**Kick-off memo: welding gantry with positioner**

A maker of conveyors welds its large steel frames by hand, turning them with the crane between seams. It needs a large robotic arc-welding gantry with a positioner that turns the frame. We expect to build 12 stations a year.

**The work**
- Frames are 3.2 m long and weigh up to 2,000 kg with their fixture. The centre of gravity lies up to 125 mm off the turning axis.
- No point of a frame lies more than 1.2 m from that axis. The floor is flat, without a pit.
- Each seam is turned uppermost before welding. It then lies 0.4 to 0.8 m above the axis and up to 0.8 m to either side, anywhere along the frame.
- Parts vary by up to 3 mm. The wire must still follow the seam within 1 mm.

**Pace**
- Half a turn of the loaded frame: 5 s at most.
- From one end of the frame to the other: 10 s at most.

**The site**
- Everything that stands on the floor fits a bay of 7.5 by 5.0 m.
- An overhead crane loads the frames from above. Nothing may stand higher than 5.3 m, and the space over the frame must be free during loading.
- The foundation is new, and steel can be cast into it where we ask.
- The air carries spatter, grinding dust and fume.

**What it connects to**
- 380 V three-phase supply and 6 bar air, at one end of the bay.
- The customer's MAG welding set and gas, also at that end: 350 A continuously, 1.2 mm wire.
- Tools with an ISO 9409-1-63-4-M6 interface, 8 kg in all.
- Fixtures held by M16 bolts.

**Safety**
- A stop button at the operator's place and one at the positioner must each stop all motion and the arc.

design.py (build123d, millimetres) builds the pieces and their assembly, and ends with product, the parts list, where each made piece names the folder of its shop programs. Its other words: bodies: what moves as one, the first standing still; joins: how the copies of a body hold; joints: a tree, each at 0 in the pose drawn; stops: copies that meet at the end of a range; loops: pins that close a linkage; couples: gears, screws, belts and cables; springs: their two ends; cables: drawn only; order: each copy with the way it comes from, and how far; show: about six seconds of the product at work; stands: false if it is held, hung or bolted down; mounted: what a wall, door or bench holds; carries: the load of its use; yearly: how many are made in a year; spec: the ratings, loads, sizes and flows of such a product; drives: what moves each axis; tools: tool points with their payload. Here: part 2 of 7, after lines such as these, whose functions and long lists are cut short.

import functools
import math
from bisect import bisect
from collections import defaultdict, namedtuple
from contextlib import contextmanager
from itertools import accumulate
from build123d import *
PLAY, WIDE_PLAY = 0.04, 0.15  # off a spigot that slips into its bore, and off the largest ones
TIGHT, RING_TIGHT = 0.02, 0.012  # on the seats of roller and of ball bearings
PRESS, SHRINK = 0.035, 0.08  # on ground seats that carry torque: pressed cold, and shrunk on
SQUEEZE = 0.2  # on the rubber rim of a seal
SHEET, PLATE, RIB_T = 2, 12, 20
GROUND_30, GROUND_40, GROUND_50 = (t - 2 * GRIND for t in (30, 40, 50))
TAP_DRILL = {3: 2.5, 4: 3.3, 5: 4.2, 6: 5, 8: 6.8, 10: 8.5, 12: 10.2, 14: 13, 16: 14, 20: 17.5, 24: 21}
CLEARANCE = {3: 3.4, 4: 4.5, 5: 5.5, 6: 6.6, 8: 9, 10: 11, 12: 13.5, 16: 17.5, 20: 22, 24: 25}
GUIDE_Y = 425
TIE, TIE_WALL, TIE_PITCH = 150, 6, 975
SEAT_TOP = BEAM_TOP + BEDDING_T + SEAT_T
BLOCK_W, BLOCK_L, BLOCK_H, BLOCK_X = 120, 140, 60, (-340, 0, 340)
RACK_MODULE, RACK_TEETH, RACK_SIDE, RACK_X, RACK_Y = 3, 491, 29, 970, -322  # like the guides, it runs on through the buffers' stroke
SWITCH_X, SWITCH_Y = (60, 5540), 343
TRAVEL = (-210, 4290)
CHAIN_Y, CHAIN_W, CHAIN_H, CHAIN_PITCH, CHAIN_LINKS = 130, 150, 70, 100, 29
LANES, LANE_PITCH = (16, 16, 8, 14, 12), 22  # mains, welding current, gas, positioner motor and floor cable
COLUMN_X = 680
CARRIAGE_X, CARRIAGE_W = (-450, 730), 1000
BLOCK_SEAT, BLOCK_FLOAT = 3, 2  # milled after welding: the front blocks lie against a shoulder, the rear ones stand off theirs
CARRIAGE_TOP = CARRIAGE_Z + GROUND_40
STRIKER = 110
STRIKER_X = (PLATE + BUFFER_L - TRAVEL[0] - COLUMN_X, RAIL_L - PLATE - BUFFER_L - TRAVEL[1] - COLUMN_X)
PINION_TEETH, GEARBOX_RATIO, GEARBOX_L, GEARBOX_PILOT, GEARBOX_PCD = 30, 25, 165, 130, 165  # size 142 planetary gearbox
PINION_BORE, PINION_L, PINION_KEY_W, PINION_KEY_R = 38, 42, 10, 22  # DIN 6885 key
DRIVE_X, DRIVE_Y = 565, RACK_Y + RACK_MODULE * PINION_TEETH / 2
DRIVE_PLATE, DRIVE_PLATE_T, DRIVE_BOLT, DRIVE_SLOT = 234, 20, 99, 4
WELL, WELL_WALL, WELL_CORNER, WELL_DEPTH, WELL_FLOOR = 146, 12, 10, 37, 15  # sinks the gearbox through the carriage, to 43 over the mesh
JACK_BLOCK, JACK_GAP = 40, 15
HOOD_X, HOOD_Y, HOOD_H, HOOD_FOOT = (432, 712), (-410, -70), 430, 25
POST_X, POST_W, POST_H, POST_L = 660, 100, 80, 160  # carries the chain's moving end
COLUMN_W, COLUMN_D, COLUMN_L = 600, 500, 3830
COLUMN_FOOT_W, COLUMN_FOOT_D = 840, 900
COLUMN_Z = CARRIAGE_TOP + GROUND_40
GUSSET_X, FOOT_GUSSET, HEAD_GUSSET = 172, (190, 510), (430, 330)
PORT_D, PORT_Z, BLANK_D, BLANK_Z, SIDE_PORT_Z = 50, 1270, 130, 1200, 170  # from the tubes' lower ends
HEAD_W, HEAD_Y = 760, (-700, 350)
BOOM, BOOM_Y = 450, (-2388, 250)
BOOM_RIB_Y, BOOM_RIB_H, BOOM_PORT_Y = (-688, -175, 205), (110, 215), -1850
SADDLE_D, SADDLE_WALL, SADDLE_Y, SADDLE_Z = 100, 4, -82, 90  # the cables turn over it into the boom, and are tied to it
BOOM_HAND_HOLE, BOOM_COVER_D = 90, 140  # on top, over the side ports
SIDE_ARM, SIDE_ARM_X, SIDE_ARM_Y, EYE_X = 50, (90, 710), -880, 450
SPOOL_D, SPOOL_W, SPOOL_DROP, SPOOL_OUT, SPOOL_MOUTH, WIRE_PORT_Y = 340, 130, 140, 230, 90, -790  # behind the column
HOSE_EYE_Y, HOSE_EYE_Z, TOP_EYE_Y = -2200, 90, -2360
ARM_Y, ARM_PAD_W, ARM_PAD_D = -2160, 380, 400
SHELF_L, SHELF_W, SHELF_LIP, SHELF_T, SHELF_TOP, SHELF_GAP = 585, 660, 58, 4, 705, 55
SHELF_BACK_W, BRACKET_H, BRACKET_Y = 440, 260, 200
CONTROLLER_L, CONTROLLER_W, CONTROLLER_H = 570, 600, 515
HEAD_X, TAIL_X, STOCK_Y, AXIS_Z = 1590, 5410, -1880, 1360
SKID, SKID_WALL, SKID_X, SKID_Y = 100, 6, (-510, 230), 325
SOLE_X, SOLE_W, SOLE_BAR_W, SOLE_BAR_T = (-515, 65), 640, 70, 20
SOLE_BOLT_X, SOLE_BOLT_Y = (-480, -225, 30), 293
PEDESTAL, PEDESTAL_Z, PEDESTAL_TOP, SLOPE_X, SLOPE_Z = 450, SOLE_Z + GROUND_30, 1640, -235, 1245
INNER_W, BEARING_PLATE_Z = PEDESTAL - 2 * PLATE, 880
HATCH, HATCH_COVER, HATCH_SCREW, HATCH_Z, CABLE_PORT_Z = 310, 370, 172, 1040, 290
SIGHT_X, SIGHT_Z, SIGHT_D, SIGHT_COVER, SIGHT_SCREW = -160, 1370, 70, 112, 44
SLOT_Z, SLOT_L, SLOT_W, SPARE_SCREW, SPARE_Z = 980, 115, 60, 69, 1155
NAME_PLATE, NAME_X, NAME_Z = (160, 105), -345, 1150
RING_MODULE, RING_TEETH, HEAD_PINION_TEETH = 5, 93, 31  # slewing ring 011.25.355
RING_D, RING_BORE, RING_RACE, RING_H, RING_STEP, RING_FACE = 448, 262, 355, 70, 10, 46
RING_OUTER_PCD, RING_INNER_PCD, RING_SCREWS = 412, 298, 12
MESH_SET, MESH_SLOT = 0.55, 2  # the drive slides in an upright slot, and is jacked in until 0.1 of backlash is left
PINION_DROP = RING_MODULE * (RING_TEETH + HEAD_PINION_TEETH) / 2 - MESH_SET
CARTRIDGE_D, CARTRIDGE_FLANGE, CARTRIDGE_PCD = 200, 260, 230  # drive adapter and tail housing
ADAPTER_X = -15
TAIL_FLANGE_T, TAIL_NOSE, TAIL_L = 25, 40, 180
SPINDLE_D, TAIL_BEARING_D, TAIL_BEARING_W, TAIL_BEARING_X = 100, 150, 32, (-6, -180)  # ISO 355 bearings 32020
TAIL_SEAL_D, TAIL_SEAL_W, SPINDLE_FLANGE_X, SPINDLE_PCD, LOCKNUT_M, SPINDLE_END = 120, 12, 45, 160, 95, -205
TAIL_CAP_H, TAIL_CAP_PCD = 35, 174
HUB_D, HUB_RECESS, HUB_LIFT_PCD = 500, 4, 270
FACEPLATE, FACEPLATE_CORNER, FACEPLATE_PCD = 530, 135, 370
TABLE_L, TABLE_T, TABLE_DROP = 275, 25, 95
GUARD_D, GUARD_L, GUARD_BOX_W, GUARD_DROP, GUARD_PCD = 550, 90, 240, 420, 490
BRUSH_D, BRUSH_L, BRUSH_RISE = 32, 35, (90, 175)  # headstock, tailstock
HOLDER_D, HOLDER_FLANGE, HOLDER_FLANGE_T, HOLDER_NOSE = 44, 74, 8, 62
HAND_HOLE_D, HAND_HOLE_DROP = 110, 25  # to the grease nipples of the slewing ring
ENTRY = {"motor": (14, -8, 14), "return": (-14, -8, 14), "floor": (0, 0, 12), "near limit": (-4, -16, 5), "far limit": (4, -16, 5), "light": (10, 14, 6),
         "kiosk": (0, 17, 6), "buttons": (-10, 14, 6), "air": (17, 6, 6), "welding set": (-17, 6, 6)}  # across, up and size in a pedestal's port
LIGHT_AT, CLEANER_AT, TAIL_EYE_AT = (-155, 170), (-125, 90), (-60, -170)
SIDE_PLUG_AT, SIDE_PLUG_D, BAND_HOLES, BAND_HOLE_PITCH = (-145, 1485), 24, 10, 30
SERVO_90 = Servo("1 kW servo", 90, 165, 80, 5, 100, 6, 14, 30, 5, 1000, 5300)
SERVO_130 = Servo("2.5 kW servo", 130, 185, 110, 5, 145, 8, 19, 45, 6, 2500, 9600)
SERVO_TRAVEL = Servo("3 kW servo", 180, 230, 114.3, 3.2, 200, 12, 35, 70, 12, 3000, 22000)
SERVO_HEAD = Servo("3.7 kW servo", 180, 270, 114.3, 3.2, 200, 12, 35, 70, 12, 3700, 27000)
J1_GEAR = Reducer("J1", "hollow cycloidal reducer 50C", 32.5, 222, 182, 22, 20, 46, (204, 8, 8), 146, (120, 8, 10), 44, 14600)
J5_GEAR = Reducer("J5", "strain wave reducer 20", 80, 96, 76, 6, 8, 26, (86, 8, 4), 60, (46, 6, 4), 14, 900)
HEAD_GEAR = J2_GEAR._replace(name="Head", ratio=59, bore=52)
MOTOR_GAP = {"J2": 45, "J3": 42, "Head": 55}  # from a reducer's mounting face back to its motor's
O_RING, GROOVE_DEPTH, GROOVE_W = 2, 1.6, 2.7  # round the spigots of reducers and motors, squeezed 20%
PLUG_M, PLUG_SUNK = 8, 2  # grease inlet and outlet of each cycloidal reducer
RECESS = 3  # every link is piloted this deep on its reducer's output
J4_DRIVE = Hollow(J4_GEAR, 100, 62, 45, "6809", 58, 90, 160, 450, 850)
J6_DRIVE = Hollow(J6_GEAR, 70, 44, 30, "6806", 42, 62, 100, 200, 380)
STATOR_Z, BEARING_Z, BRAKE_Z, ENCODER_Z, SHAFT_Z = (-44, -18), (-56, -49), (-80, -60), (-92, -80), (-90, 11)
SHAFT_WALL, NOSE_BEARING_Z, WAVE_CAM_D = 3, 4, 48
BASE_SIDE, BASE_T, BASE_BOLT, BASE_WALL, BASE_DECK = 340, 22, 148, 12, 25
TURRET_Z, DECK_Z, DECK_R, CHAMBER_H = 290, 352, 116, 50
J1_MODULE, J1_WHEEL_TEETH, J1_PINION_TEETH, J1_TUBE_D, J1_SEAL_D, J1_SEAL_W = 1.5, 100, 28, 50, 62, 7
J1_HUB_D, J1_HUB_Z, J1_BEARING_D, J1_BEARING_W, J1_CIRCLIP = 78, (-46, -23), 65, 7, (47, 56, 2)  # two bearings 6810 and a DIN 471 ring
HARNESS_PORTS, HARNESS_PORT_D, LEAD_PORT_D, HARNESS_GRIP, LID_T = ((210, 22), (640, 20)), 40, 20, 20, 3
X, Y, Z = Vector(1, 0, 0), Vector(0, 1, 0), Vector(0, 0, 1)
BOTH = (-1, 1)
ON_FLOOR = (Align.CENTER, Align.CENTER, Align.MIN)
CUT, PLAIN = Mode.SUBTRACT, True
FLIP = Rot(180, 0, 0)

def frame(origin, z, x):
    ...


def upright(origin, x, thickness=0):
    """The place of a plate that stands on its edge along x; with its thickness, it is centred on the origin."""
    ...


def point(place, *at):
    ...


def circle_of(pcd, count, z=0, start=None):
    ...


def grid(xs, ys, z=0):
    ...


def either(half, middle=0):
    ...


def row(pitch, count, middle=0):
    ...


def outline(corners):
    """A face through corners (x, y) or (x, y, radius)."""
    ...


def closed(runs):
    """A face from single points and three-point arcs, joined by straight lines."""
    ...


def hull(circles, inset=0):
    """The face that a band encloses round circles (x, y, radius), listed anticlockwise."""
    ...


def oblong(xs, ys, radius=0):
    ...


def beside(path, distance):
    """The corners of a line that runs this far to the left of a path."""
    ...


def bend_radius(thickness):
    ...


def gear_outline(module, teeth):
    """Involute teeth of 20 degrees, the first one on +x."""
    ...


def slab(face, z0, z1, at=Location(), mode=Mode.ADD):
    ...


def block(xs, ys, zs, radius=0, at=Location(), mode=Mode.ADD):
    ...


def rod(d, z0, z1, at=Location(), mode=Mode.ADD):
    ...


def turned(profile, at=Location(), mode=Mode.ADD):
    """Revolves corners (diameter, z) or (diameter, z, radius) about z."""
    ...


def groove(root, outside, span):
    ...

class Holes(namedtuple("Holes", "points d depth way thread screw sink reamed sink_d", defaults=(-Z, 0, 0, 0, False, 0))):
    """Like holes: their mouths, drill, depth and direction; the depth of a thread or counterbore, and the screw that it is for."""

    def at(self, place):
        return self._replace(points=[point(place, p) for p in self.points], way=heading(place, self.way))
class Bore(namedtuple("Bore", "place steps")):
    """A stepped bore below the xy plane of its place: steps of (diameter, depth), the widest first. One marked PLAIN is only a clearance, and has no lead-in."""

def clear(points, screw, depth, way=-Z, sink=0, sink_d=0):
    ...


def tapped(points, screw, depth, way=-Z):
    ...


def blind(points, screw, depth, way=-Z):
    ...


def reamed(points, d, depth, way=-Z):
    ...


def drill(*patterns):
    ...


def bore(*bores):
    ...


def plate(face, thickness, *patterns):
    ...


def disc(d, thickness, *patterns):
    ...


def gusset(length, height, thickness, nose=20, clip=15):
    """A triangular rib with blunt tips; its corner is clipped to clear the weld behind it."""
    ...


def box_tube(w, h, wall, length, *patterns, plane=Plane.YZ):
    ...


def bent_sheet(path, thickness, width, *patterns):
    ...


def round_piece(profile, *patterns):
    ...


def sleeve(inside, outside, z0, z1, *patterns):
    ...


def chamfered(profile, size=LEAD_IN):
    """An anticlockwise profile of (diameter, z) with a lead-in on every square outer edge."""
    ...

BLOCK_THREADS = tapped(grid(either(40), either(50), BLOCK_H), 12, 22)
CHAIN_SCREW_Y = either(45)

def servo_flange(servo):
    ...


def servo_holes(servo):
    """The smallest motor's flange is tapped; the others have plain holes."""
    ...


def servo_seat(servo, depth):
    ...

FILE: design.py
def draw_thread(servo):
    return blind([Vector(0, 0, servo.shaft_l)], servo.draw, 3 * servo.draw)


def servo_section(servo):
    half, flat = servo.side / 2, (servo.pcd / 2 - servo.screw) * math.sqrt(2) - servo.side / 2
    return outline([(half, -flat), (half, flat), (flat, half), (-flat, half), (-half, flat), (-half, -flat), (-flat, -half), (flat, -half)])


def servo_stations(servo):
    """Where the stator and the brake end."""
    return -round(0.62 * servo.length), -round(0.82 * servo.length)


def keyed(servo, z0, z1, play=0, mode=Mode.ADD):
    """A motor's shaft with its DIN 6885 key, or the bore for it."""
    rod(servo.shaft - play, z0, z1, mode=mode)
    block((0, servo.shaft * 0.6 - play), either((round(servo.shaft * 0.3) - play) / 2), (z0, z1), mode=mode)


def make_servo_stator(servo):
    back = servo_stations(servo)[0]
    with BuildPart() as stator:
        block(either(servo.side / 2), either(servo.side / 2), (-servo_flange(servo), 0))
        rod(servo.pcd + 2.5 * servo.screw, -servo.length, 0, mode=Mode.INTERSECT)
        slab(servo_section(servo), back, -servo_flange(servo))
        rod(servo.pilot - PLAY, 0, servo.spigot)
        rod(servo.side / 2 + 1, back + 8, -14, mode=CUT)
        rod(servo.shaft, back, servo.spigot, mode=CUT)
        drill(servo_holes(servo))
    return stator.part


def make_servo_rotor(servo):
    back, brake = servo_stations(servo)
    with BuildPart() as rotor:
        rod(servo.shaft - PLAY, brake - 8, 6)
        keyed(servo, 6, servo.shaft_l, PLAY)
        rod(servo.side / 2, back + 8.1, -14.1)  # magnets
        rod(servo.side * 0.6, back - 6, back - 2)  # brake disc
        rod(servo.side * 0.4, brake - 8, brake - 6)  # code disc
        drill(draw_thread(servo))
    return rotor.part


def make_servo_brake(servo):
    back, end = servo_stations(servo)
    with BuildPart() as brake:
        slab(servo_section(servo), end, back)
        rod(servo.side * 0.6 + 2, back - 6.3, back, mode=CUT)
        rod(servo.shaft + 2, end, back, mode=CUT)
    return brake.part


def plug_top(servo):
    """The motors of J1 to J3 have angled plugs, the others straight ones."""
    return Vector(round(servo.side * 0.7) / 2 + (34 if servo in (SERVO_90, SERVO_130) else 6), 0, (servo_stations(servo)[1] - servo.length) / 2)


def make_servo_encoder(servo):
    start, d = servo_stations(servo)[1], round(servo.side * 0.7)
    with BuildPart() as encoder:
        turned([(0, -servo.length), (d, -servo.length, 5), (d, start), (0, start)])
        rod(14, 0, plug_top(servo).X, frame((0, 0, plug_top(servo).Z), X, Y))  # keyed socket
        rod(servo.side * 0.4 + 4, start - 10, start, mode=CUT)
    return encoder.part


def case_holes(gear):
    return clear(circle_of(*gear.case[:2], gear.flange), gear.case[2], gear.flange)


def case_seat(gear):
    return blind(circle_of(*gear.case[:2]), gear.case[2], 2.25 * gear.case[2] + 1)


def output_holes(gear):
    return tapped(circle_of(*gear.out[:2], gear.length), gear.out[2], 2.5 * gear.out[2])


def link_holes(gear, thickness, sink=0):
    """The holes of a link that lies this thick on a reducer's output."""
    return clear(circle_of(*gear.out[:2], gear.length + thickness), gear.out[2], thickness, sink=sink)


def dowel_size(gear):
    return (8, 16) if gear.out_d > 100 else (4, 8)


def dowel_hole(gear, way):
    d, length = dowel_size(gear)
    return reamed([Vector(gear.out[0] / 2, 0, gear.length)], d, length / 2 + (way.Z > 0), way)


def race(gear):
    """The outer diameter and the width of a reducer's main bearings."""
    return (gear.pilot + gear.out_d) / 2 + 2, round(gear.length / 4)


def make_reducer_case(gear):
    inside, nose, pilot = race(gear)[0], gear.length - RECESS - 1, gear.pilot - (WIDE_PLAY if gear is J1_GEAR else PLAY)
    profile = [(inside, -gear.spigot), (pilot, -gear.spigot), (pilot, 0), (gear.d, 0), (gear.d, gear.flange), (pilot, gear.flange), (pilot, nose),
               (inside, nose)]
    (_, low), (high, _) = bearing_spans(gear)
    with BuildPart() as case:
        turned(chamfered(profile) + [(inside, high), (gear.out_d + 1, high), (gear.out_d + 1, low), (inside, low)])
        groove(gear.pilot - 2 * GROOVE_DEPTH, gear.pilot, either(GROOVE_W / 2, -gear.spigot / 2))
        drill(case_holes(gear))
    return case.part


def make_reducer_o_ring(gear):
    with BuildPart() as ring:
        with Locations((0, 0, -gear.spigot / 2)):
            Torus(gear.pilot / 2 - GROOVE_DEPTH + O_RING / 2, O_RING / 2)
    return ring.part


def make_o_ring(inside):
    with BuildPart() as ring:
        Torus((inside + O_RING) / 2, O_RING / 2)
    return ring.part


def make_end_cap(d):
    return round_piece([(0, -2), (d - 5, -2), (d - 5, -7.5), (d + SQUEEZE, -7.5), (d + SQUEEZE, -0.5), (0, -0.5)])


def o_ring_step(servo):
    return servo.pilot + 2 * GROOVE_W, GROOVE_DEPTH, PLAIN


def grease_port(centre, way, outside, inside):
    """A tapped way from the radius outside into a chamber of the radius inside."""
    return Holes([centre + way * outside], TAP_DRILL[PLUG_M], outside - inside + 1, -way, 14, PLUG_M)


def bearing_spans(gear):
    width, top = race(gear)[1], gear.length - RECESS - 6
    return (1 - gear.spigot, 1 - gear.spigot + width), (top - width, top)


def make_reducer_bearing(gear):
    return sleeve(gear.out_d, race(gear)[0], 0, race(gear)[1])


def make_reducer_seal(gear):
    return sleeve(gear.out_d - PLAY, race(gear)[0], gear.length - RECESS - 6, gear.length - RECESS - 2)


def make_reducer_output(gear):
    with BuildPart() as output:
        turned(chamfered([(gear.bore, -gear.spigot), (gear.out_d - PLAY, -gear.spigot), (gear.out_d - PLAY, gear.length), (gear.bore, gear.length)]))
        if gear is J1_GEAR:  # the tube that keeps the harness out of the grease, and carries the centre gear's bearings
            rod(J1_TUBE_D, -CHAMBER_H - J1_SEAL_W - 1, 0)
            rod(J1_CIRCLIP[1], J1_HUB_Z[1], 0)
            rod(gear.bore, -CHAMBER_H - J1_SEAL_W - 1, 0, mode=CUT)
            groove(J1_CIRCLIP[0], J1_TUBE_D + 1, (J1_HUB_Z[0] - J1_CIRCLIP[2], J1_HUB_Z[0]))
        if gear is J5_GEAR:
            rod(WAVE_CAM_D, -gear.spigot, gear.flange, mode=CUT)
        for drive in (J4_DRIVE, J6_DRIVE):
            if gear is drive.gear:
                rod(drive.bearing_d, -gear.spigot, SHAFT_Z[1] + 1, mode=CUT)
        drill(output_holes(gear), dowel_hole(gear, -Z))
    return output.part


def draw_hole(servo, wall):
    return clear([Vector(0, 0, servo.shaft_l + wall)], servo.draw, wall)


def make_input_gear(gear, servo):
    with BuildPart() as pinion:
        rod(gear.bore - 2, 6, servo.shaft_l + 10)
        keyed(servo, 6, servo.shaft_l, mode=CUT)
        drill(draw_hole(servo, 10))
    return pinion.part


# ================================================================ carriage and travel drive
BLOCK_SCREWS = clear([Vector(x + p.X, y + p.Y, GROUND_40) for x in BLOCK_X for y in either(GUIDE_Y) for p in BLOCK_THREADS.points], 12, GROUND_40)
BLOCK_SEATS = [(-CARRIAGE_W / 2, BLOCK_W / 2 - GUIDE_Y), (GUIDE_Y - BLOCK_W / 2 - BLOCK_FLOAT, CARRIAGE_W / 2)]
COLUMN_BOLTS = clear(grid((-240, -105, 105, 240), either(400), GROUND_40) + grid(either(365), row(180, 4), GROUND_40), 24, GROUND_40)
COLUMN_DOWELS = reamed(grid(either(365), [0], GROUND_40), 16, GROUND_40)
DOWEL_SEAT = 20  # the lower holes are blind, so that no dowel can drop out
DRIVE_BOLTS = clear(grid(either(DRIVE_BOLT), either(DRIVE_BOLT - DRIVE_SLOT), DRIVE_PLATE_T), 12, DRIVE_PLATE_T)
WELL_Z = -WELL_DEPTH - WELL_FLOOR
GEARBOX_SCREWS = clear(circle_of(GEARBOX_PCD, 4, WELL_Z), 10, WELL_FLOOR, Z)
GEARBOX_THREADS = [tapped(circle_of(GEARBOX_PCD, 4), 10, 20, Z), tapped(circle_of(SERVO_TRAVEL.pcd, 4, GEARBOX_L), 12, 25)]
SET_THREAD = tapped([Vector(30, 0, 45)], 8, 10, -X)
GEARBOX_SEAT = Bore(Pos(0, 0, -WELL_DEPTH), [(GEARBOX_PILOT, WELL_FLOOR)])
JACK_THREAD = tapped([Vector(0, DRIVE_PLATE_T - 6, RIB_T)], 8, RIB_T)
HOOD_W, HOOD_L = HOOD_Y[1] - HOOD_Y[0], HOOD_X[1] - HOOD_X[0]
HOOD_PATH = [(0, HOOD_H), (-HOOD_W / 2, HOOD_H), (-HOOD_W / 2, SHEET), (-HOOD_W / 2 - HOOD_FOOT, SHEET)]
HOOD_HOLES = clear([Vector(-HOOD_W / 2 - 15, SHEET, z) for z in either(100)], 6, SHEET, -Y)
HOOD_PORT = Holes([Vector(HOOD_W / 2 - 47, HOOD_H - 52, SHEET)], PORT_D, SHEET)  # the motor's lead at one end, a vent at the other
HOOD_HALVES = [upright((sum(HOOD_X) / 2, sum(HOOD_Y) / 2, GROUND_40), Y * side) for side in BOTH]
POST_HOLES = tapped(grid([POST_L / 2 + y for y in CHAIN_SCREW_Y], [0], POST_H / 2), 6, TIE_WALL)
CARRIAGE_LIFT_THREADS = tapped(grid((-300, 420), either(170), GROUND_40), 10, GROUND_40)  # for lifting eyes
CARRIAGE_HOLES = [BLOCK_SCREWS, CARRIAGE_LIFT_THREADS, reamed(COLUMN_DOWELS.points, 16, DOWEL_SEAT), tapped(COLUMN_BOLTS.points, 24, GROUND_40),
                  tapped([Vector(DRIVE_X + p.X, DRIVE_Y + p.Y, GROUND_40) for p in DRIVE_BOLTS.points], 12, GROUND_40),
                  blind([point(half, p) - Z * SHEET for half in HOOD_HALVES for p in HOOD_HOLES.points], 6, 14)]


def make_carriage_plate():
    (left, right), half, opening = CARRIAGE_X, CARRIAGE_W / 2, WELL / 2 + WELL_WALL + DRIVE_SLOT
    trip = SWITCH_X[1] - TRAVEL[1] - COLUMN_X + 40  # this edge trips the far limit switch
    with BuildPart() as carriage:
        slab(outline([(left, -half, 20), (right, -half, 20), (right, 260, 20), (trip, 260, 20), (trip, half, 20), (left, half, 20)]), 0, GROUND_40)
        block(either(opening, DRIVE_X), either(opening, DRIVE_Y), (0, GROUND_40), WELL_CORNER + WELL_WALL, mode=CUT)
        for span in BLOCK_SEATS:
            block(CARRIAGE_X, span, (0, BLOCK_SEAT), mode=CUT)
        drill(*CARRIAGE_HOLES)
    return carriage.part


def make_carriage_rib():
    return plate(oblong((STRIKER_X[0] + RIB_T, STRIKER_X[1] - RIB_T), (10 - STRIKER, 0)), RIB_T)


def make_striker():
    return plate(oblong(either(STRIKER / 2), (-STRIKER, 0)), RIB_T)


def make_jack_block():
    return plate(oblong(either(JACK_BLOCK / 2), (0, JACK_BLOCK)), RIB_T, JACK_THREAD)  # its screw sets the pinion's backlash


def make_drive_plate():
    with BuildPart() as piece:
        block(either(DRIVE_PLATE / 2), either(DRIVE_PLATE / 2), (0, DRIVE_PLATE_T), 10)
        block(either(WELL / 2 + WELL_WALL), either(WELL / 2 + WELL_WALL), (WELL_Z, 0), WELL_CORNER + WELL_WALL)
        block(either(WELL / 2), either(WELL / 2), (-WELL_DEPTH, DRIVE_PLATE_T), WELL_CORNER, mode=CUT)
        bore(GEARBOX_SEAT)
        with BuildSketch():
            with Locations(*[(p.X, p.Y) for p in DRIVE_BOLTS.points]):
                SlotCenterToCenter(DRIVE_SLOT, DRIVE_BOLTS.d, rotation=90)
        extrude(amount=DRIVE_PLATE_T, mode=CUT)
        drill(GEARBOX_SCREWS)
    return piece.part


def make_gearbox_case():
    with BuildPart() as case:
        block(either(71), either(71), (0, 20), 10)
        rod(140, 20, GEARBOX_L - 25)
        block(either(90), either(90), (GEARBOX_L - 25, GEARBOX_L), 14)
        rod(GEARBOX_PILOT - PLAY, -15, 0)
        turned([(0, -15), (40, -15), (40, 20), (112, 20), (112, 75), (62, 75), (62, GEARBOX_L - 4), (SERVO_TRAVEL.pilot, GEARBOX_L - 4),
                (SERVO_TRAVEL.pilot, GEARBOX_L), (0, GEARBOX_L)], mode=CUT)
        drill(*GEARBOX_THREADS, Holes([Vector(70, 0, GEARBOX_L - SET_THREAD.points[0].Z)], 10, 45, -X))
    return case.part


PINION_Z = SEAT_TOP + 1 - CARRIAGE_TOP + WELL_DEPTH


def make_gearbox_output():
    seat, shoulder = PINION_BORE + SHRINK, PINION_Z + PINION_L
    with BuildPart() as shaft:
        turned([(0, PINION_Z), (seat, PINION_Z), (seat, shoulder), (40 - PLAY, shoulder), (40 - PLAY, 20.1), (110, 20.1), (110, 74.9),
                (60 + PLAY, 74.9), (60 + PLAY, 59.9), (0, 59.9)])
        block((0, PINION_KEY_R), either(PINION_KEY_W / 2), (PINION_Z, shoulder))
    return shaft.part


def make_gearbox_input():
    with BuildPart() as sun:
        rod(60, 6, GEARBOX_L - 60)
        keyed(SERVO_TRAVEL, 6, SERVO_TRAVEL.shaft_l, mode=CUT)
        drill(SET_THREAD)
    return sun.part


def make_travel_pinion():
    with BuildPart() as pinion:
        slab(gear_outline(RACK_MODULE, PINION_TEETH), 0, 30)
        rod(66, 30, PINION_L)  # the hub is shrunk on over the key
        rod(PINION_BORE, 0, PINION_L, mode=CUT)
        block((0, PINION_KEY_R + 0.3), either(PINION_KEY_W / 2), (0, PINION_L), mode=CUT)
    return pinion.part


def make_hood_half():
    return bent_sheet(HOOD_PATH, SHEET, HOOD_L, HOOD_HOLES)


def make_hood_end():
    half, top = HOOD_W / 2 - SHEET, HOOD_H - SHEET
    face = outline([(-half, 1), (half, 1), (half, top, bend_radius(SHEET)), (-half, top, bend_radius(SHEET))])
    return plate(face, SHEET, HOOD_PORT)


def make_chain_post():
    return box_tube(POST_W, POST_H, TIE_WALL, POST_L, POST_HOLES)


# ================================================================ column and boom
TUBE_W = COLUMN_W / 2
COLUMN_FOOT_HOLES = [COLUMN_BOLTS, COLUMN_DOWELS, Holes([p for p in BLOCK_SCREWS.points if abs(p.Y) < GUIDE_Y], 22, GROUND_40)]
BLANK_HOLES = clear(circle_of(BLANK_D - 24, 4, LID_T), 6, LID_T)
SHELF_BOLTS = clear(grid(either(140), (45, BRACKET_H - 90), PLATE), 12, PLATE)
SHELF_Z = SHELF_TOP - SHELF_T - BRACKET_H
COLUMN_EARTH = tapped([Vector(-TUBE_W / 2, -210, 920)], 8, PLATE, X)
SPOOL_PLACE = frame((0, COLUMN_D / 2, PORT_Z), Y, -X)
SPOOL_HOLES = clear(grid(either(85), either(60, -SPOOL_DROP), 8), 8, 8)
LEFT_TUBE_HOLES = [Holes([Vector(0, -COLUMN_D / 2, BLANK_Z)], PORT_D, PLATE, Y), Holes([Vector(-TUBE_W / 2, 0, SIDE_PORT_Z)], PORT_D, PLATE, X),
                   tapped([Vector(p.X, -COLUMN_D / 2, BLANK_Z + p.Y) for p in BLANK_HOLES.points], 6, PLATE, Y),
                   tapped([Vector(-TUBE_W / 2, p.X, SHELF_Z - COLUMN_Z + p.Y) for p in SHELF_BOLTS.points], 12, PLATE, X), COLUMN_EARTH]
RIGHT_TUBE_PORTS = [*[Holes([Vector(0, side * COLUMN_D / 2, PORT_Z)], PORT_D, PLATE, -Y * side) for side in BOTH],
                    Holes([Vector(TUBE_W / 2, CHAIN_Y, SIDE_PORT_Z)], PORT_D, PLATE, -X)]
RIGHT_TUBE_HOLES = [*RIGHT_TUBE_PORTS, tapped([Vector(p.X, p.Y) for p in SPOOL_HOLES.points], 8, PLATE).at(SPOOL_PLACE)]
BOOM_BOLTS = clear(grid(either(HEAD_W / 2 - 50), row(186, 6, -165), GROUND_30), 20, GROUND_30)
HEAD_THREADS = tapped(BOOM_BOLTS.points, 20, GROUND_30)
BOOM_DOWELS = reamed(grid(either(HEAD_W / 2 - 50), [-350], GROUND_30), 16, GROUND_30)
HEAD_DOWELS = reamed(BOOM_DOWELS.points, 16, DOWEL_SEAT)
HEAD_PORTS = Holes(grid(either(TUBE_W / 2), [0], GROUND_30), 100, GROUND_30)
BOOM_L = BOOM_Y[1] - BOOM_Y[0]
BOOM_COVER_PLACE = Pos(BOOM_PORT_Y - BOOM_Y[0], 0, BOOM / 2)
BOOM_COVER_HOLES = clear(circle_of((BOOM_HAND_HOLE + BOOM_COVER_D) / 2, 4, LID_T), 6, LID_T)
BOOM_HOLES = [Holes(grid([-BOOM_Y[0]], either(TUBE_W / 2), -BOOM / 2), PORT_D, PLATE, Z),
              Holes([Vector(x, -BOOM / 2, -100) for x in either(45, BOOM_PORT_Y - BOOM_Y[0])], PORT_D, PLATE, Y),
              Holes([Vector(WIRE_PORT_Y - BOOM_Y[0], -TUBE_W / 2, -BOOM / 2)], PORT_D, PLATE, Z),
              tapped([Vector(HOSE_EYE_Y - BOOM_Y[0], -BOOM / 2, HOSE_EYE_Z - BOOM / 2)], 10, PLATE, Y),
              tapped([Vector(TOP_EYE_Y - BOOM_Y[0], 0, BOOM / 2)], 10, PLATE),
              Holes([BOOM_COVER_PLACE.position], BOOM_HAND_HOLE, PLATE), tapped([p - Z * LID_T for p in BOOM_COVER_HOLES.points], 6, PLATE).at(BOOM_COVER_PLACE)]
SADDLE_VENT = Holes([Vector(0, -SADDLE_D / 2, 0)], 8, SADDLE_WALL + 1, Y)
BOOM_VENTS = Holes([p + Y * (BOOM / 2) for p in circle_of(130, 6, PLATE)], PLATE, PLATE)
SIDE_ARM_L = SIDE_ARM_X[1] - SIDE_ARM_X[0]
EYE_THREAD = blind([Vector(EYE_X - SIDE_ARM_X[0], 0)], 10, 20, Z)
BASE_DOWEL_AT = grid([100], either(158))
ARM_PAD_HOLES = [tapped(grid(either(BASE_BOLT), either(BASE_BOLT), GROUND_40), 16, GROUND_40), reamed([p + Z * GROUND_40 for p in BASE_DOWEL_AT], 10, 15)]
SHELF_PATH = [(SHELF_W / 2, -SHELF_LIP), (SHELF_W / 2, 0), (-SHELF_W / 2, 0), (-SHELF_W / 2, -SHELF_LIP)]
CONTROLLER_THREADS = tapped(grid(either(230), either(260)), 10, 20, Z)
SHELF_HOLES = clear([Vector(p.Y, -SHELF_T, p.X) for p in CONTROLLER_THREADS.points], 10, SHELF_T, Y)


def make_column_foot():
    return plate(oblong(either(COLUMN_FOOT_W / 2), either(COLUMN_FOOT_D / 2), 20), GROUND_40, *COLUMN_FOOT_HOLES)


def make_left_column_tube():
    return box_tube(TUBE_W, COLUMN_D, PLATE, COLUMN_L, *LEFT_TUBE_HOLES, plane=Plane.XY)


def make_right_column_tube():
    return box_tube(TUBE_W, COLUMN_D, PLATE, COLUMN_L, *RIGHT_TUBE_HOLES, plane=Plane.XY)


def make_foot_gusset():
    return gusset(*FOOT_GUSSET, RIB_T)


def make_head_gusset():
    return gusset(*HEAD_GUSSET, RIB_T)


def make_column_head():
    return plate(oblong(either(HEAD_W / 2), HEAD_Y, 15), GROUND_30, HEAD_THREADS, HEAD_DOWELS, HEAD_PORTS)


def make_boom_flange():
    return plate(oblong(either(HEAD_W / 2), HEAD_Y, 15), GROUND_30, BOOM_BOLTS, BOOM_DOWELS, HEAD_PORTS)


def make_boom_tube():
    return box_tube(BOOM, BOOM, PLATE, BOOM_L, *BOOM_HOLES)


def make_boom_cap():
    return plate(oblong(either(BOOM / 2), (0, BOOM), 6), PLATE, BOOM_VENTS)


def make_boom_hatch_frame():
    with BuildPart() as cap:  # closes the boom's rear end
        block(either(BOOM / 2), either(BOOM / 2), (0, PLATE), 6)
        block(either(HATCH / 2), either(HATCH / 2), (0, PLATE), 30, mode=CUT)
        drill(SLOPE_THREADS)
    return cap.part


def make_boom_cover():
    return disc(BOOM_COVER_D, LID_T, BOOM_COVER_HOLES)


def make_cable_saddle():
    return sleeve(SADDLE_D - 2 * SADDLE_WALL, SADDLE_D, *either(BOOM / 2 - PLATE), SADDLE_VENT)


def make_boom_rib():
    width = (HEAD_W - BOOM) / 2 - 5
    return plate(outline([(25, 0), (width, 0), (width, BOOM_RIB_H[0]), (20, BOOM_RIB_H[1]), (0, BOOM_RIB_H[1]), (0, 25)]), PLATE)


def make_arm_pad():
    return plate(oblong(either(ARM_PAD_D / 2), either(ARM_PAD_W / 2), 15), GROUND_40, *ARM_PAD_HOLES)


def make_side_arm():
    return plate(oblong((0, SIDE_ARM_L), either(SIDE_ARM / 2)), SIDE_ARM, EYE_THREAD)


def make_blanking_cover():
    return disc(BLANK_D, LID_T, BLANK_HOLES)


def make_shelf_back():
    return plate(oblong(either(SHELF_BACK_W / 2), (0, BRACKET_H), 6), PLATE, SHELF_BOLTS,
                 Holes([Vector(0, COLUMN_Z + SIDE_PORT_Z - SHELF_Z, PLATE)], 80, PLATE))


def make_shelf_bracket():
    reach, tip = SHELF_GAP + SHELF_L - PLATE - 10, BRACKET_H - 50
    sweep_up = [Vector(reach / 2 + 40, tip), Vector(170, tip - 55), Vector(50, 40)]
    return plate(closed([[Vector(0, 0)], [Vector(0, BRACKET_H)], [Vector(reach, BRACKET_H)], [Vector(reach, tip)], sweep_up, [Vector(50, 0)]]), PLATE)


def make_shelf():
    return bent_sheet(SHELF_PATH, SHELF_T, SHELF_L, SHELF_HOLES)


def make_grommet(hole, wall):
    inside, bead, lip = (hole - 6, hole + 3, hole + 16) if hole > 30 else (hole - 4, hole + 2, hole + 6)
    return round_piece([(inside, -wall - 4), (hole - 1, -wall - 4), (bead, -wall - 1), (bead, -wall), (hole, -wall), (hole, 0), (lip, 0), (lip, 4, 2),
                        (inside, 4)])


def make_wire_spool():
    with BuildPart() as case:
        block(either(100), either(80, -SPOOL_DROP), (0, SPOOL_HOLES.depth), 10)
        block(either(30), either(50, -SPOOL_DROP), (0, SPOOL_MOUTH), 8)
        turned([(0, -SPOOL_W / 2), *[(SPOOL_D, x, 15) for x in either(SPOOL_W / 2)], (0, SPOOL_W / 2)], frame((0, -SPOOL_DROP, SPOOL_OUT), X, Y))
        rod(22, SPOOL_MOUTH, SPOOL_OUT)  # coupling for the conduit
        drill(SPOOL_HOLES)
    return case.part


def make_earth_lug():
    return plate(hull([(0, 0, 8), (0, -24, 5)]), SHEET, clear([Vector(0, 0, SHEET)], 8, SHEET))


def make_eye_bolt():
    with BuildPart() as eye:  # DIN 580 M10
        rod(10, -17, 0)
        rod(25, 0, 8)
        with Locations(Location((0, 0, 26), (90, 0, 0))):
            Torus(17.5, 5)
    return eye.part


def make_balancer():
    with BuildPart() as balancer:  # it hangs from z = 0, the inside of its hook
        with Locations(Location((0, 0, -36), (0, 90, 0))):
            Torus(40, 4)
        block(either(10), (-50, -26), (-80, 10), mode=CUT)
        rod(10, -130, -75)
        block(either(22), either(12), (-215, -120), 8)
        turned([(0, -45), (70, -45), (80, -35), (155, -35, 15), (155, 35, 15), (0, 35)], frame((10, 0, -285), Y, X))
        rod(44, -305, -275, Pos(-78, 0))  # clamp for the wire conduit
        rod(16, -320, -260, Pos(-85, 0), CUT)
    return balancer.part


# ---------------------------------------------------------------- the arm's controller, its door toward -x
CONTROLLER_PORTS = Holes(grid([240], (-245, -160, 60), CONTROLLER_H) + grid([60], (-170, 35, 190, 262), CONTROLLER_H)
                         + grid([240], [130], CONTROLLER_H), 25, SHEET)
CABINET_EARTH = frame((CONTROLLER_L / 2, -210, CONTROLLER_H - 30), X, Y)


def make_controller_cabinet():
    xs, ys = either(CONTROLLER_L / 2), either(CONTROLLER_W / 2)
    with BuildPart() as cabinet:
        block(xs, ys, (0, CONTROLLER_H), 4)
        block((xs[0], xs[1] - SHEET), either(CONTROLLER_W / 2 - SHEET), (20, CONTROLLER_H - SHEET), mode=CUT)
        with Locations(*[(x, y, z) for x in (10, 85, 160) for y in ys for z in row(32, 10, 260)]):  # louvres
            Box(56, 3, 14)
        block((xs[1] - 95, xs[1] - 5), (ys[0] - 8, ys[0]), (30, 280))  # fan duct
        rod(14, 0, 12, CABINET_EARTH)  # earth stud
        drill(CONTROLLER_THREADS, CONTROLLER_PORTS)
    return cabinet.part


def make_controller_door():
    face = -CONTROLLER_L / 2
    with BuildPart() as door:
        block((face - 25, face), either(CONTROLLER_W / 2), (2, CONTROLLER_H), 6)
        for z in (50, 440):  # hinges
            rod(16, z, z + 50, Pos(face - 9, -CONTROLLER_W / 2 - 5))
        turned([(0, 0), (24, 0), (24, 18), (40, 18), (40, 32, 5), (0, 32)], frame((face - 25, -240, 455), -X, Y))  # stop button
        rod(60, 0, 25, frame((face - 25, 220, 440), -X, Y))  # main switch
    return door.part


def make_cable_gland():
    with BuildPart() as gland:
        turned([(0, -10), (CONTROLLER_PORTS.d, -10), (CONTROLLER_PORTS.d, 12), (29, 12), (29, 30, 5), (0, 30)])
        slab(hexagon(30), 0, 6)
        rod(max(LANES) + 0.2, -10, 30, mode=CUT)
    return gland.part


def make_pendant():
    with BuildPart() as pendant:
        slab(outline([(-70, 0, 20), (70, 0, 20), (70, 160), (105, 190, 15), (105, 340, 20), (-105, 340, 20), (-105, 190, 15), (-70, 160)]), 0, 60)
        block(either(75), (205, 320), (57, 60), 4, mode=CUT)
    return pendant.part


def make_module(length, height, depth, fins):
    """A board with its heat sink or its row of plugs, on z = 0."""
    with BuildPart() as module:
        block(either(length / 2), either(height / 2), (0, depth / 2))
        with Locations(*grid(row(length / fins, fins), [0], depth / 2)):
            Box(length / fins / 2, height * 0.8, depth / 2, align=ON_FLOOR)
    return module.part


# ================================================================ positioner
SKID_L, CROSS_L = SKID_X[1] - SKID_X[0] - 2 * SKID_WALL, 2 * SKID_Y - SKID
SKID_VENT = Holes([Vector(SKID / 2 + 150, 0, -SKID / 2)], 8, SKID_WALL, Z)
SOLE_BOLTS = clear(grid(SOLE_BOLT_X, either(SOLE_BOLT_Y), GROUND_30), 16, GROUND_30)
SOLE_BAR_X = (SOLE_X[0] + 10, SOLE_X[1] - 10)
SOLE_BAR_THREADS = tapped(grid(SOLE_BOLT_X, [0], SOLE_BAR_T), 16, SOLE_BAR_T)
PEDESTAL_PATH = [(0, PEDESTAL_TOP), (SLOPE_X, PEDESTAL_TOP), (-PEDESTAL, SLOPE_Z), (-PEDESTAL, PEDESTAL_Z)]
_, SLOPE_TOP, SLOPE_FOOT, _ = beside(PEDESTAL_PATH, PLATE)  # the plates meet at their inner edges, which leaves a vee for the weld
SLOPE_L = math.dist(SLOPE_TOP, SLOPE_FOOT)
SIGHT_HOLES = clear(grid(either(SIGHT_SCREW), either(SIGHT_SCREW), LID_T), 6, LID_T)
SIGHT_THREADS = tapped(grid(either(SIGHT_SCREW, SIGHT_X), either(SIGHT_SCREW, SIGHT_Z), PLATE), 6, PLATE)
SPARE_THREADS = tapped(grid(either(SPARE_SCREW, SIGHT_X), either(SPARE_SCREW, SPARE_Z), PLATE), 10, PLATE)
NAME_HOLES = clear(grid(either(NAME_PLATE[0] / 2 - 8), [0], SHEET), 4, SHEET)
NAME_THREADS = tapped([Vector(NAME_X + p.X, NAME_Z, PLATE) for p in NAME_HOLES.points], 4, PLATE)
HATCH_HOLES = clear(grid(either(HATCH_SCREW), either(HATCH_SCREW), LID_T), 6, LID_T)
SLOPE_THREADS = tapped(grid(either(HATCH_SCREW), either(HATCH_SCREW), PLATE), 6, PLATE)
BACK_THREADS = SLOPE_THREADS.at(Pos(0, HATCH_Z))
PEDESTAL_PORT = Holes([Vector(0, CABLE_PORT_Z, PLATE)], PORT_D, PLATE)
PEDESTAL_EARTH = tapped([Vector(110, CABLE_PORT_Z - 30, PLATE)], 8, PLATE)
SIDE_PLUG = Holes([Vector(*SIDE_PLUG_AT, PLATE)], SIDE_PLUG_D, PLATE)
TAIL_EYE_THREAD = tapped([Vector(*TAIL_EYE_AT, PLATE)], 10, PLATE)
DEVICE_Y = -110
DEVICE_HOLES = clear(grid(either(26), [DEVICE_Y]), 5, LID_T, Z)
DEVICE_THREADS = tapped(grid(either(26), [0]), 5, 12, Z)
LIGHT_HOLES = clear(circle_of(68, 3, 6), 4, 6)
CLEANER_HOLES = clear(grid(either(85), either(70), 10), 8, 10)
VALVE_SCREWS = clear([Vector(x, -85, 50) for x in either(22, 38)], 5, 30, Y)
VALVE_THREADS = tapped([p + Y * VALVE_SCREWS.depth for p in VALVE_SCREWS.points], 5, 14, Y)
HEAD_TOP_THREADS = tapped([Vector(CLEANER_AT[0] + p.X, CLEANER_AT[1] + p.Y, PLATE) for p in CLEANER_HOLES.points], 8, PLATE)
TAIL_TOP_THREADS = tapped([Vector(LIGHT_AT[0] + p.X, LIGHT_AT[1] + p.Y, PLATE) for p in LIGHT_HOLES.points], 4, PLATE)

# Round the positioner's axis, z runs toward the work and y up.
GUARD_HOLES = clear(circle_of(GUARD_PCD, 4, SHEET), 6, SHEET)
HOLDER_BACK = -GROUND_30 - HOLDER_FLANGE_T  # the brush is changed from inside, through the sloping hatch
HOLDER_HOLES = clear(circle_of(60, 3, HOLDER_BACK, 90), 5, HOLDER_FLANGE_T, Z)
INNER_RING_HOLES = clear(circle_of(RING_INNER_PCD, RING_SCREWS, RING_H - RING_STEP), 16, RING_H - RING_STEP, sink=12)
OUTER_RING_THREADS = tapped(circle_of(RING_OUTER_PCD, RING_SCREWS, RING_H, 0), 16, 35)
RING_DOWEL_AT = circle_of(RING_OUTER_PCD, 2, start=45)

INNER_DOWEL_AT = circle_of(RING_INNER_PCD, 2, start=0)
ADAPTER_SCREW_AT = [p for k, p in enumerate(circle_of(CARTRIDGE_PCD, 12)) if k % 3 != 1]  # beside the motor's flats, driven through the rear hatch
JACK_DROP = PINION_DROP + CARTRIDGE_FLANGE / 2 + JACK_GAP
CARTRIDGE_SPIGOT, CUP_SEAT = CARTRIDGE_D - WIDE_PLAY, TAIL_BEARING_D - 2 * TIGHT
ADAPTER_STEP, ADAPTER_L = -GROUND_30 - ADAPTER_X, MOTOR_GAP["Head"]
ADAPTER_PORTS = [grease_port(Z * (14 - ADAPTER_L), X * side, CARTRIDGE_FLANGE / 2, SERVO_HEAD.pilot / 2) for side in BOTH]
ADAPTER_SCREWS = Holes([p - Z * ADAPTER_L for p in ADAPTER_SCREW_AT], CLEARANCE[10] + MESH_SLOT, ADAPTER_L + ADAPTER_STEP, Z, screw=10)
ADAPTER_HOLES = [*ADAPTER_PORTS, case_seat(HEAD_GEAR), ADAPTER_SCREWS, servo_seat(SERVO_HEAD, 20).at(Pos(0, 0, -ADAPTER_L))]
ADAPTER_PROFILE = chamfered([(SERVO_HEAD.pilot, GROOVE_DEPTH - ADAPTER_L), *[(o_ring_step(SERVO_HEAD)[0], z - ADAPTER_L) for z in (GROOVE_DEPTH, 0)],
                             (CARTRIDGE_FLANGE, -ADAPTER_L), (CARTRIDGE_FLANGE, ADAPTER_STEP), (CARTRIDGE_SPIGOT, ADAPTER_STEP),
                             (CARTRIDGE_SPIGOT, 0), (HEAD_GEAR.pilot, 0), (HEAD_GEAR.pilot, -HEAD_GEAR.spigot - 2), (SERVO_HEAD.pilot, -HEAD_GEAR.spigot - 2)])
HEAD_PINION_Z = (HEAD_GEAR.length - RECESS, RING_H - 2 - ADAPTER_X)
HEAD_PINION_D = RING_MODULE * (HEAD_PINION_TEETH + 2)
HEAD_PINION_HOLES = [link_holes(HEAD_GEAR, HEAD_PINION_Z[1] - HEAD_GEAR.length, sink=11), dowel_hole(HEAD_GEAR, Z)]
HEAD_PINION_PROFILE = chamfered([(40, HEAD_GEAR.length), (HEAD_GEAR.out_d, HEAD_GEAR.length), (HEAD_GEAR.out_d, HEAD_PINION_Z[0]),
                                 (HEAD_PINION_D, HEAD_PINION_Z[0]),
                                 (HEAD_PINION_D, HEAD_PINION_Z[1]), (40, HEAD_PINION_Z[1])])
TAIL_BODY_D, TAIL_WAIST_D = CARTRIDGE_D - 4, TAIL_BEARING_D - 10
TAIL_HOUSING_HOLES = [clear(circle_of(CARTRIDGE_PCD, 6, TAIL_FLANGE_T, 0), 12, TAIL_FLANGE_T), blind(circle_of(TAIL_CAP_PCD, 4, -TAIL_L), 6, 14, Z)]
TAIL_HOUSING_PROFILE = chamfered([
    (CUP_SEAT, -TAIL_L), (TAIL_BODY_D, -TAIL_L), (TAIL_BODY_D, -GROUND_30), (CARTRIDGE_SPIGOT, -GROUND_30), (CARTRIDGE_SPIGOT, 0), (CARTRIDGE_FLANGE, 0),
    (CARTRIDGE_FLANGE, TAIL_FLANGE_T), (TAIL_BODY_D, TAIL_FLANGE_T), (TAIL_BODY_D, TAIL_NOSE), (CUP_SEAT, TAIL_NOSE), (CUP_SEAT, TAIL_BEARING_X[0]),
    (TAIL_WAIST_D, TAIL_BEARING_X[0]), (TAIL_WAIST_D, TAIL_BEARING_W - TAIL_L), (CUP_SEAT, TAIL_BEARING_W - TAIL_L)], 1)
SPINDLE_SHOULDER, SPINDLE_FACE, SPINDLE_RELIEF = TAIL_BEARING_X[0] + TAIL_BEARING_W, RING_H + HUB_RECESS, (-TAIL_L - 3, -TAIL_L + 2)
SPINDLE_WAIST = (SPINDLE_D - 0.4, TAIL_BEARING_X[1] + TAIL_BEARING_W + 4, TAIL_BEARING_X[0] - 2)  # the front cone slides over it
SPINDLE_THREADS = tapped(circle_of(SPINDLE_PCD, 8, SPINDLE_FACE), 16, SPINDLE_FACE - SPINDLE_FLANGE_X)
SPINDLE_PROFILE = chamfered([
    (0, SPINDLE_END), (LOCKNUT_M, SPINDLE_END), (LOCKNUT_M, SPINDLE_RELIEF[1]), (SPINDLE_D + TIGHT, SPINDLE_RELIEF[1]), (SPINDLE_D + TIGHT, SPINDLE_SHOULDER),
    (TAIL_SEAL_D, SPINDLE_SHOULDER), (TAIL_SEAL_D, SPINDLE_FLANGE_X), (CARTRIDGE_SPIGOT, SPINDLE_FLANGE_X), (CARTRIDGE_SPIGOT, SPINDLE_FACE),
    (0, SPINDLE_FACE)], 1)
TAIL_CAP_HOLES = clear(circle_of(TAIL_CAP_PCD, 4, TAIL_CAP_H), 6, TAIL_CAP_H)
TAIL_CAP_PROFILE = chamfered([(0, TAIL_CAP_H - 6), (TAIL_BEARING_D + 2, TAIL_CAP_H - 6), (TAIL_BEARING_D + 2, 0), (TAIL_BODY_D, 0),
                              (TAIL_BODY_D, TAIL_CAP_H), (0, TAIL_CAP_H)])
FACEPLATE_HOLES = [clear(circle_of(FACEPLATE_PCD, 8, GROUND_30), 20, GROUND_30), reamed([Vector(0, 0, 0)], 20, DOWEL_SEAT + 1, Z),
                   Holes([Vector(0, 0, 0)], 14, GROUND_30, Z)]
HUB_HOLES = [blind(circle_of(FACEPLATE_PCD, 8, GROUND_50), 20, 31), reamed([Vector(0, 0, GROUND_50)], 20, DOWEL_SEAT)]
HUB_LIFT_THREADS = tapped(circle_of(HUB_LIFT_PCD, 4, GROUND_50), 10, GROUND_50)  # for lifting eyes
HEAD_HUB_SCREWS = clear(circle_of(RING_OUTER_PCD, RING_SCREWS, GROUND_50, 0), 16, GROUND_50, sink=17)
HEAD_HUB_DOWELS = reamed(RING_DOWEL_AT, 12, 16, Z)
TAIL_HUB_SCREWS = clear(circle_of(SPINDLE_PCD, 8, GROUND_50), 16, GROUND_50, sink=17)
TAIL_HUB_SEAT = Bore(FLIP, [(CARTRIDGE_D, HUB_RECESS)])
TABLE_HOLES = Holes(grid([TABLE_L - 45], (-235, -140, -50, 50, 140, 235), TABLE_T), CLEARANCE[16], TABLE_T)  # for M16 fixture bolts
LUG_THREAD = tapped([Vector(0, 0, TABLE_T)], 16, TABLE_T)
HOLDER_PROFILE = chamfered([(22, HOLDER_BACK), (HOLDER_FLANGE, HOLDER_BACK), (HOLDER_FLANGE, -GROUND_30), (HOLDER_D - 0.2, -GROUND_30),
                            (HOLDER_D - 0.2, HOLDER_NOSE), (BRUSH_D, HOLDER_NOSE), (BRUSH_D, 0), (22, 0)])


def holder_threads(rise):
    return blind([Vector(p.X, p.Y + rise) for p in HOLDER_HOLES.points], 5, 12, Z)


GUARD_THREADS = tapped(circle_of(GUARD_PCD, 4, GROUND_30), 6, GROUND_30)
HEAD_PLATE_HOLES = [tapped(circle_of(RING_INNER_PCD, RING_SCREWS, GROUND_30), 16, GROUND_30), holder_threads(BRUSH_RISE[0]),
                    tapped(ADAPTER_SCREW_AT, 10, GROUND_30).at(Pos(0, -PINION_DROP, GROUND_30))]
HEAD_PLATE_DOWELS = reamed([p + Z * GROUND_30 for p in INNER_DOWEL_AT], 12, 15)
TAIL_PLATE_HOLES = [tapped(circle_of(CARTRIDGE_PCD, 6, GROUND_30, 0), 12, GROUND_30), holder_threads(BRUSH_RISE[1])]
HEAD_PLATE_BORES = [Bore(Pos(0, -PINION_DROP, GROUND_30), [(CARTRIDGE_D - 1, GROUND_30, PLAIN)]),
                    Bore(Pos(0, BRUSH_RISE[0], GROUND_30), [(HOLDER_D, GROUND_30, PLAIN)]),
                    Bore(Pos(0, -HAND_HOLE_DROP, GROUND_30), [(HAND_HOLE_D, GROUND_30)])]
TAIL_PLATE_BORES = [Bore(Pos(0, 0, GROUND_30), [(CARTRIDGE_D, GROUND_30)]), Bore(Pos(0, BRUSH_RISE[1], GROUND_30), [(HOLDER_D, GROUND_30, PLAIN)])]
BEARING_PLATE_Y = (BEARING_PLATE_Z - AXIS_Z, PEDESTAL_TOP - PLATE - AXIS_Z)


def make_skid():
    return box_tube(SKID, SKID, SKID_WALL, SKID_L)


def make_skid_cap():
    return plate(oblong(either(SKID / 2), either(SKID / 2), 2 * SKID_WALL), SKID_WALL, Holes([Vector(0, 0, SKID_WALL)], 16, SKID_WALL))


def make_cross_beam():
    return box_tube(SKID, SKID, SKID_WALL, CROSS_L, SKID_VENT)


def make_sole_bar():
    return plate(oblong(SOLE_BAR_X, either(SOLE_BAR_W / 2)), SOLE_BAR_T, SOLE_BAR_THREADS)


def make_sole_plate():
    return plate(oblong(SOLE_X, either(SOLE_W / 2), 10), GROUND_30, SOLE_BOLTS)


def make_pedestal_side():
    return plate(outline(PEDESTAL_PATH + [(0, PEDESTAL_Z)]), PLATE, SIGHT_THREADS, Holes([Vector(SIGHT_X, SIGHT_Z, PLATE)], SIGHT_D, PLATE))


def make_plugged_side():
    with BuildPart() as side:
        add(make_pedestal_side())
        drill(SIDE_PLUG)
    return side.part


def make_blanking_plug():
    with BuildPart() as plug:
        add(make_grommet(SIDE_PLUG_D, PLATE))
        rod(SIDE_PLUG_D, 0, 4)
    return plug.part


def make_slotted_side():
    with BuildPart() as side:
        add(make_pedestal_side())
        with BuildSketch():
            with Locations((SIGHT_X, SLOT_Z)):
                SlotOverall(SLOT_L, SLOT_W)
        extrude(amount=PLATE, mode=CUT)
        drill(SPARE_THREADS, NAME_THREADS)
    return side.part


def make_pedestal_front():
    return plate(oblong(either(INNER_W / 2), (PEDESTAL_Z, BEARING_PLATE_Z)), PLATE)


def make_pedestal_back():
    with BuildPart() as back:
        block(either(INNER_W / 2), (PEDESTAL_Z, SLOPE_FOOT[1]), (0, PLATE))
        block(either(HATCH / 2), either(HATCH / 2, HATCH_Z), (0, PLATE), 30, mode=CUT)
        drill(BACK_THREADS, PEDESTAL_PORT, PEDESTAL_EARTH)
    return back.part


def make_pedestal_slope():
    with BuildPart() as slope:
        block(either(INNER_W / 2), either(SLOPE_L / 2), (0, PLATE))
        block(either(HATCH / 2), either(HATCH / 2), (0, PLATE), 30, mode=CUT)
        drill(SLOPE_THREADS)
    return slope.part


def make_headstock_top():
    return plate(oblong((SLOPE_TOP[0], 0), either(INNER_W / 2)), PLATE, HEAD_TOP_THREADS, Holes([Vector(*CLEANER_AT, PLATE)], 20, PLATE))


def make_tailstock_top():
    return plate(oblong((SLOPE_TOP[0], 0), either(INNER_W / 2)), PLATE, TAIL_TOP_THREADS, TAIL_EYE_THREAD, Holes([Vector(*LIGHT_AT, PLATE)], 20, PLATE))


def bearing_plate(bores, patterns):
    with BuildPart() as piece:
        block(either(INNER_W / 2), BEARING_PLATE_Y, (0, GROUND_30))
        bore(*bores)
        drill(GUARD_THREADS, *patterns)
    return piece.part


def make_head_bearing_plate():
    with BuildPart() as piece:
        add(bearing_plate(HEAD_PLATE_BORES, [*HEAD_PLATE_HOLES, HEAD_PLATE_DOWELS]))
        with BuildSketch():
            with Locations((0, -PINION_DROP)):
                SlotCenterToCenter(MESH_SLOT, CARTRIDGE_D, rotation=90)
        extrude(amount=GROUND_30, mode=CUT)
    return piece.part


def make_tail_bearing_plate():
    return bearing_plate(TAIL_PLATE_BORES, TAIL_PLATE_HOLES)


def make_hatch_cover():
    return plate(oblong(either(HATCH_COVER / 2), either(HATCH_COVER / 2), 10), LID_T, HATCH_HOLES)


def make_device_cover():
    return plate(oblong(either(HATCH_COVER / 2), either(HATCH_COVER / 2), 10), LID_T, HATCH_HOLES, DEVICE_HOLES, Holes([Vector(0, DEVICE_Y, LID_T)], 30, LID_T))


def make_sight_cover():
    return plate(oblong(either(SIGHT_COVER / 2), either(SIGHT_COVER / 2), 5), LID_T, SIGHT_HOLES)


def make_name_plate():
    return plate(oblong(either(NAME_PLATE[0] / 2), either(NAME_PLATE[1] / 2), 3), SHEET, NAME_HOLES)


def make_entry_grommet():
    ways = [Holes([Vector(across, up, 10)], d - SQUEEZE, PLATE + 12) for across, up, d in ENTRY.values()]
    return round_piece([(0, -PLATE - 2), (PORT_D + 3, -PLATE - 2), (PORT_D + 3, -PLATE), (PORT_D, -PLATE), (PORT_D, 0), (PORT_D + 16, 0),
                        (PORT_D + 16, 10, 3), (0, 10)], *ways)


def make_inner_ring():
    top = RING_H - RING_STEP
    return round_piece([(RING_BORE, 0), (RING_RACE - 0.1, 0), (RING_RACE - 0.1, 23), (RING_RACE + 23.9, 35), (RING_RACE - 0.1, 47), (RING_RACE - 0.1, top),
                        (RING_BORE, top)], INNER_RING_HOLES, reamed(INNER_DOWEL_AT, 12, 16, Z))


def make_geared_ring():
    with BuildPart() as ring:
        slab(Rot(0, 0, -90) * gear_outline(RING_MODULE, RING_TEETH), RING_H - RING_FACE, RING_H)
        rod(RING_D, RING_STEP, RING_H)
        turned([(0, 0), (RING_RACE, 0), (RING_RACE, 23), (RING_RACE + 24, 35), (RING_RACE, 47), (RING_RACE, RING_H), (0, RING_H)], mode=CUT)
        drill(OUTER_RING_THREADS, reamed([p + Z * RING_H for p in RING_DOWEL_AT], 12, 15))
    return ring.part


def make_drive_adapter():
    return round_piece(ADAPTER_PROFILE, *ADAPTER_HOLES)
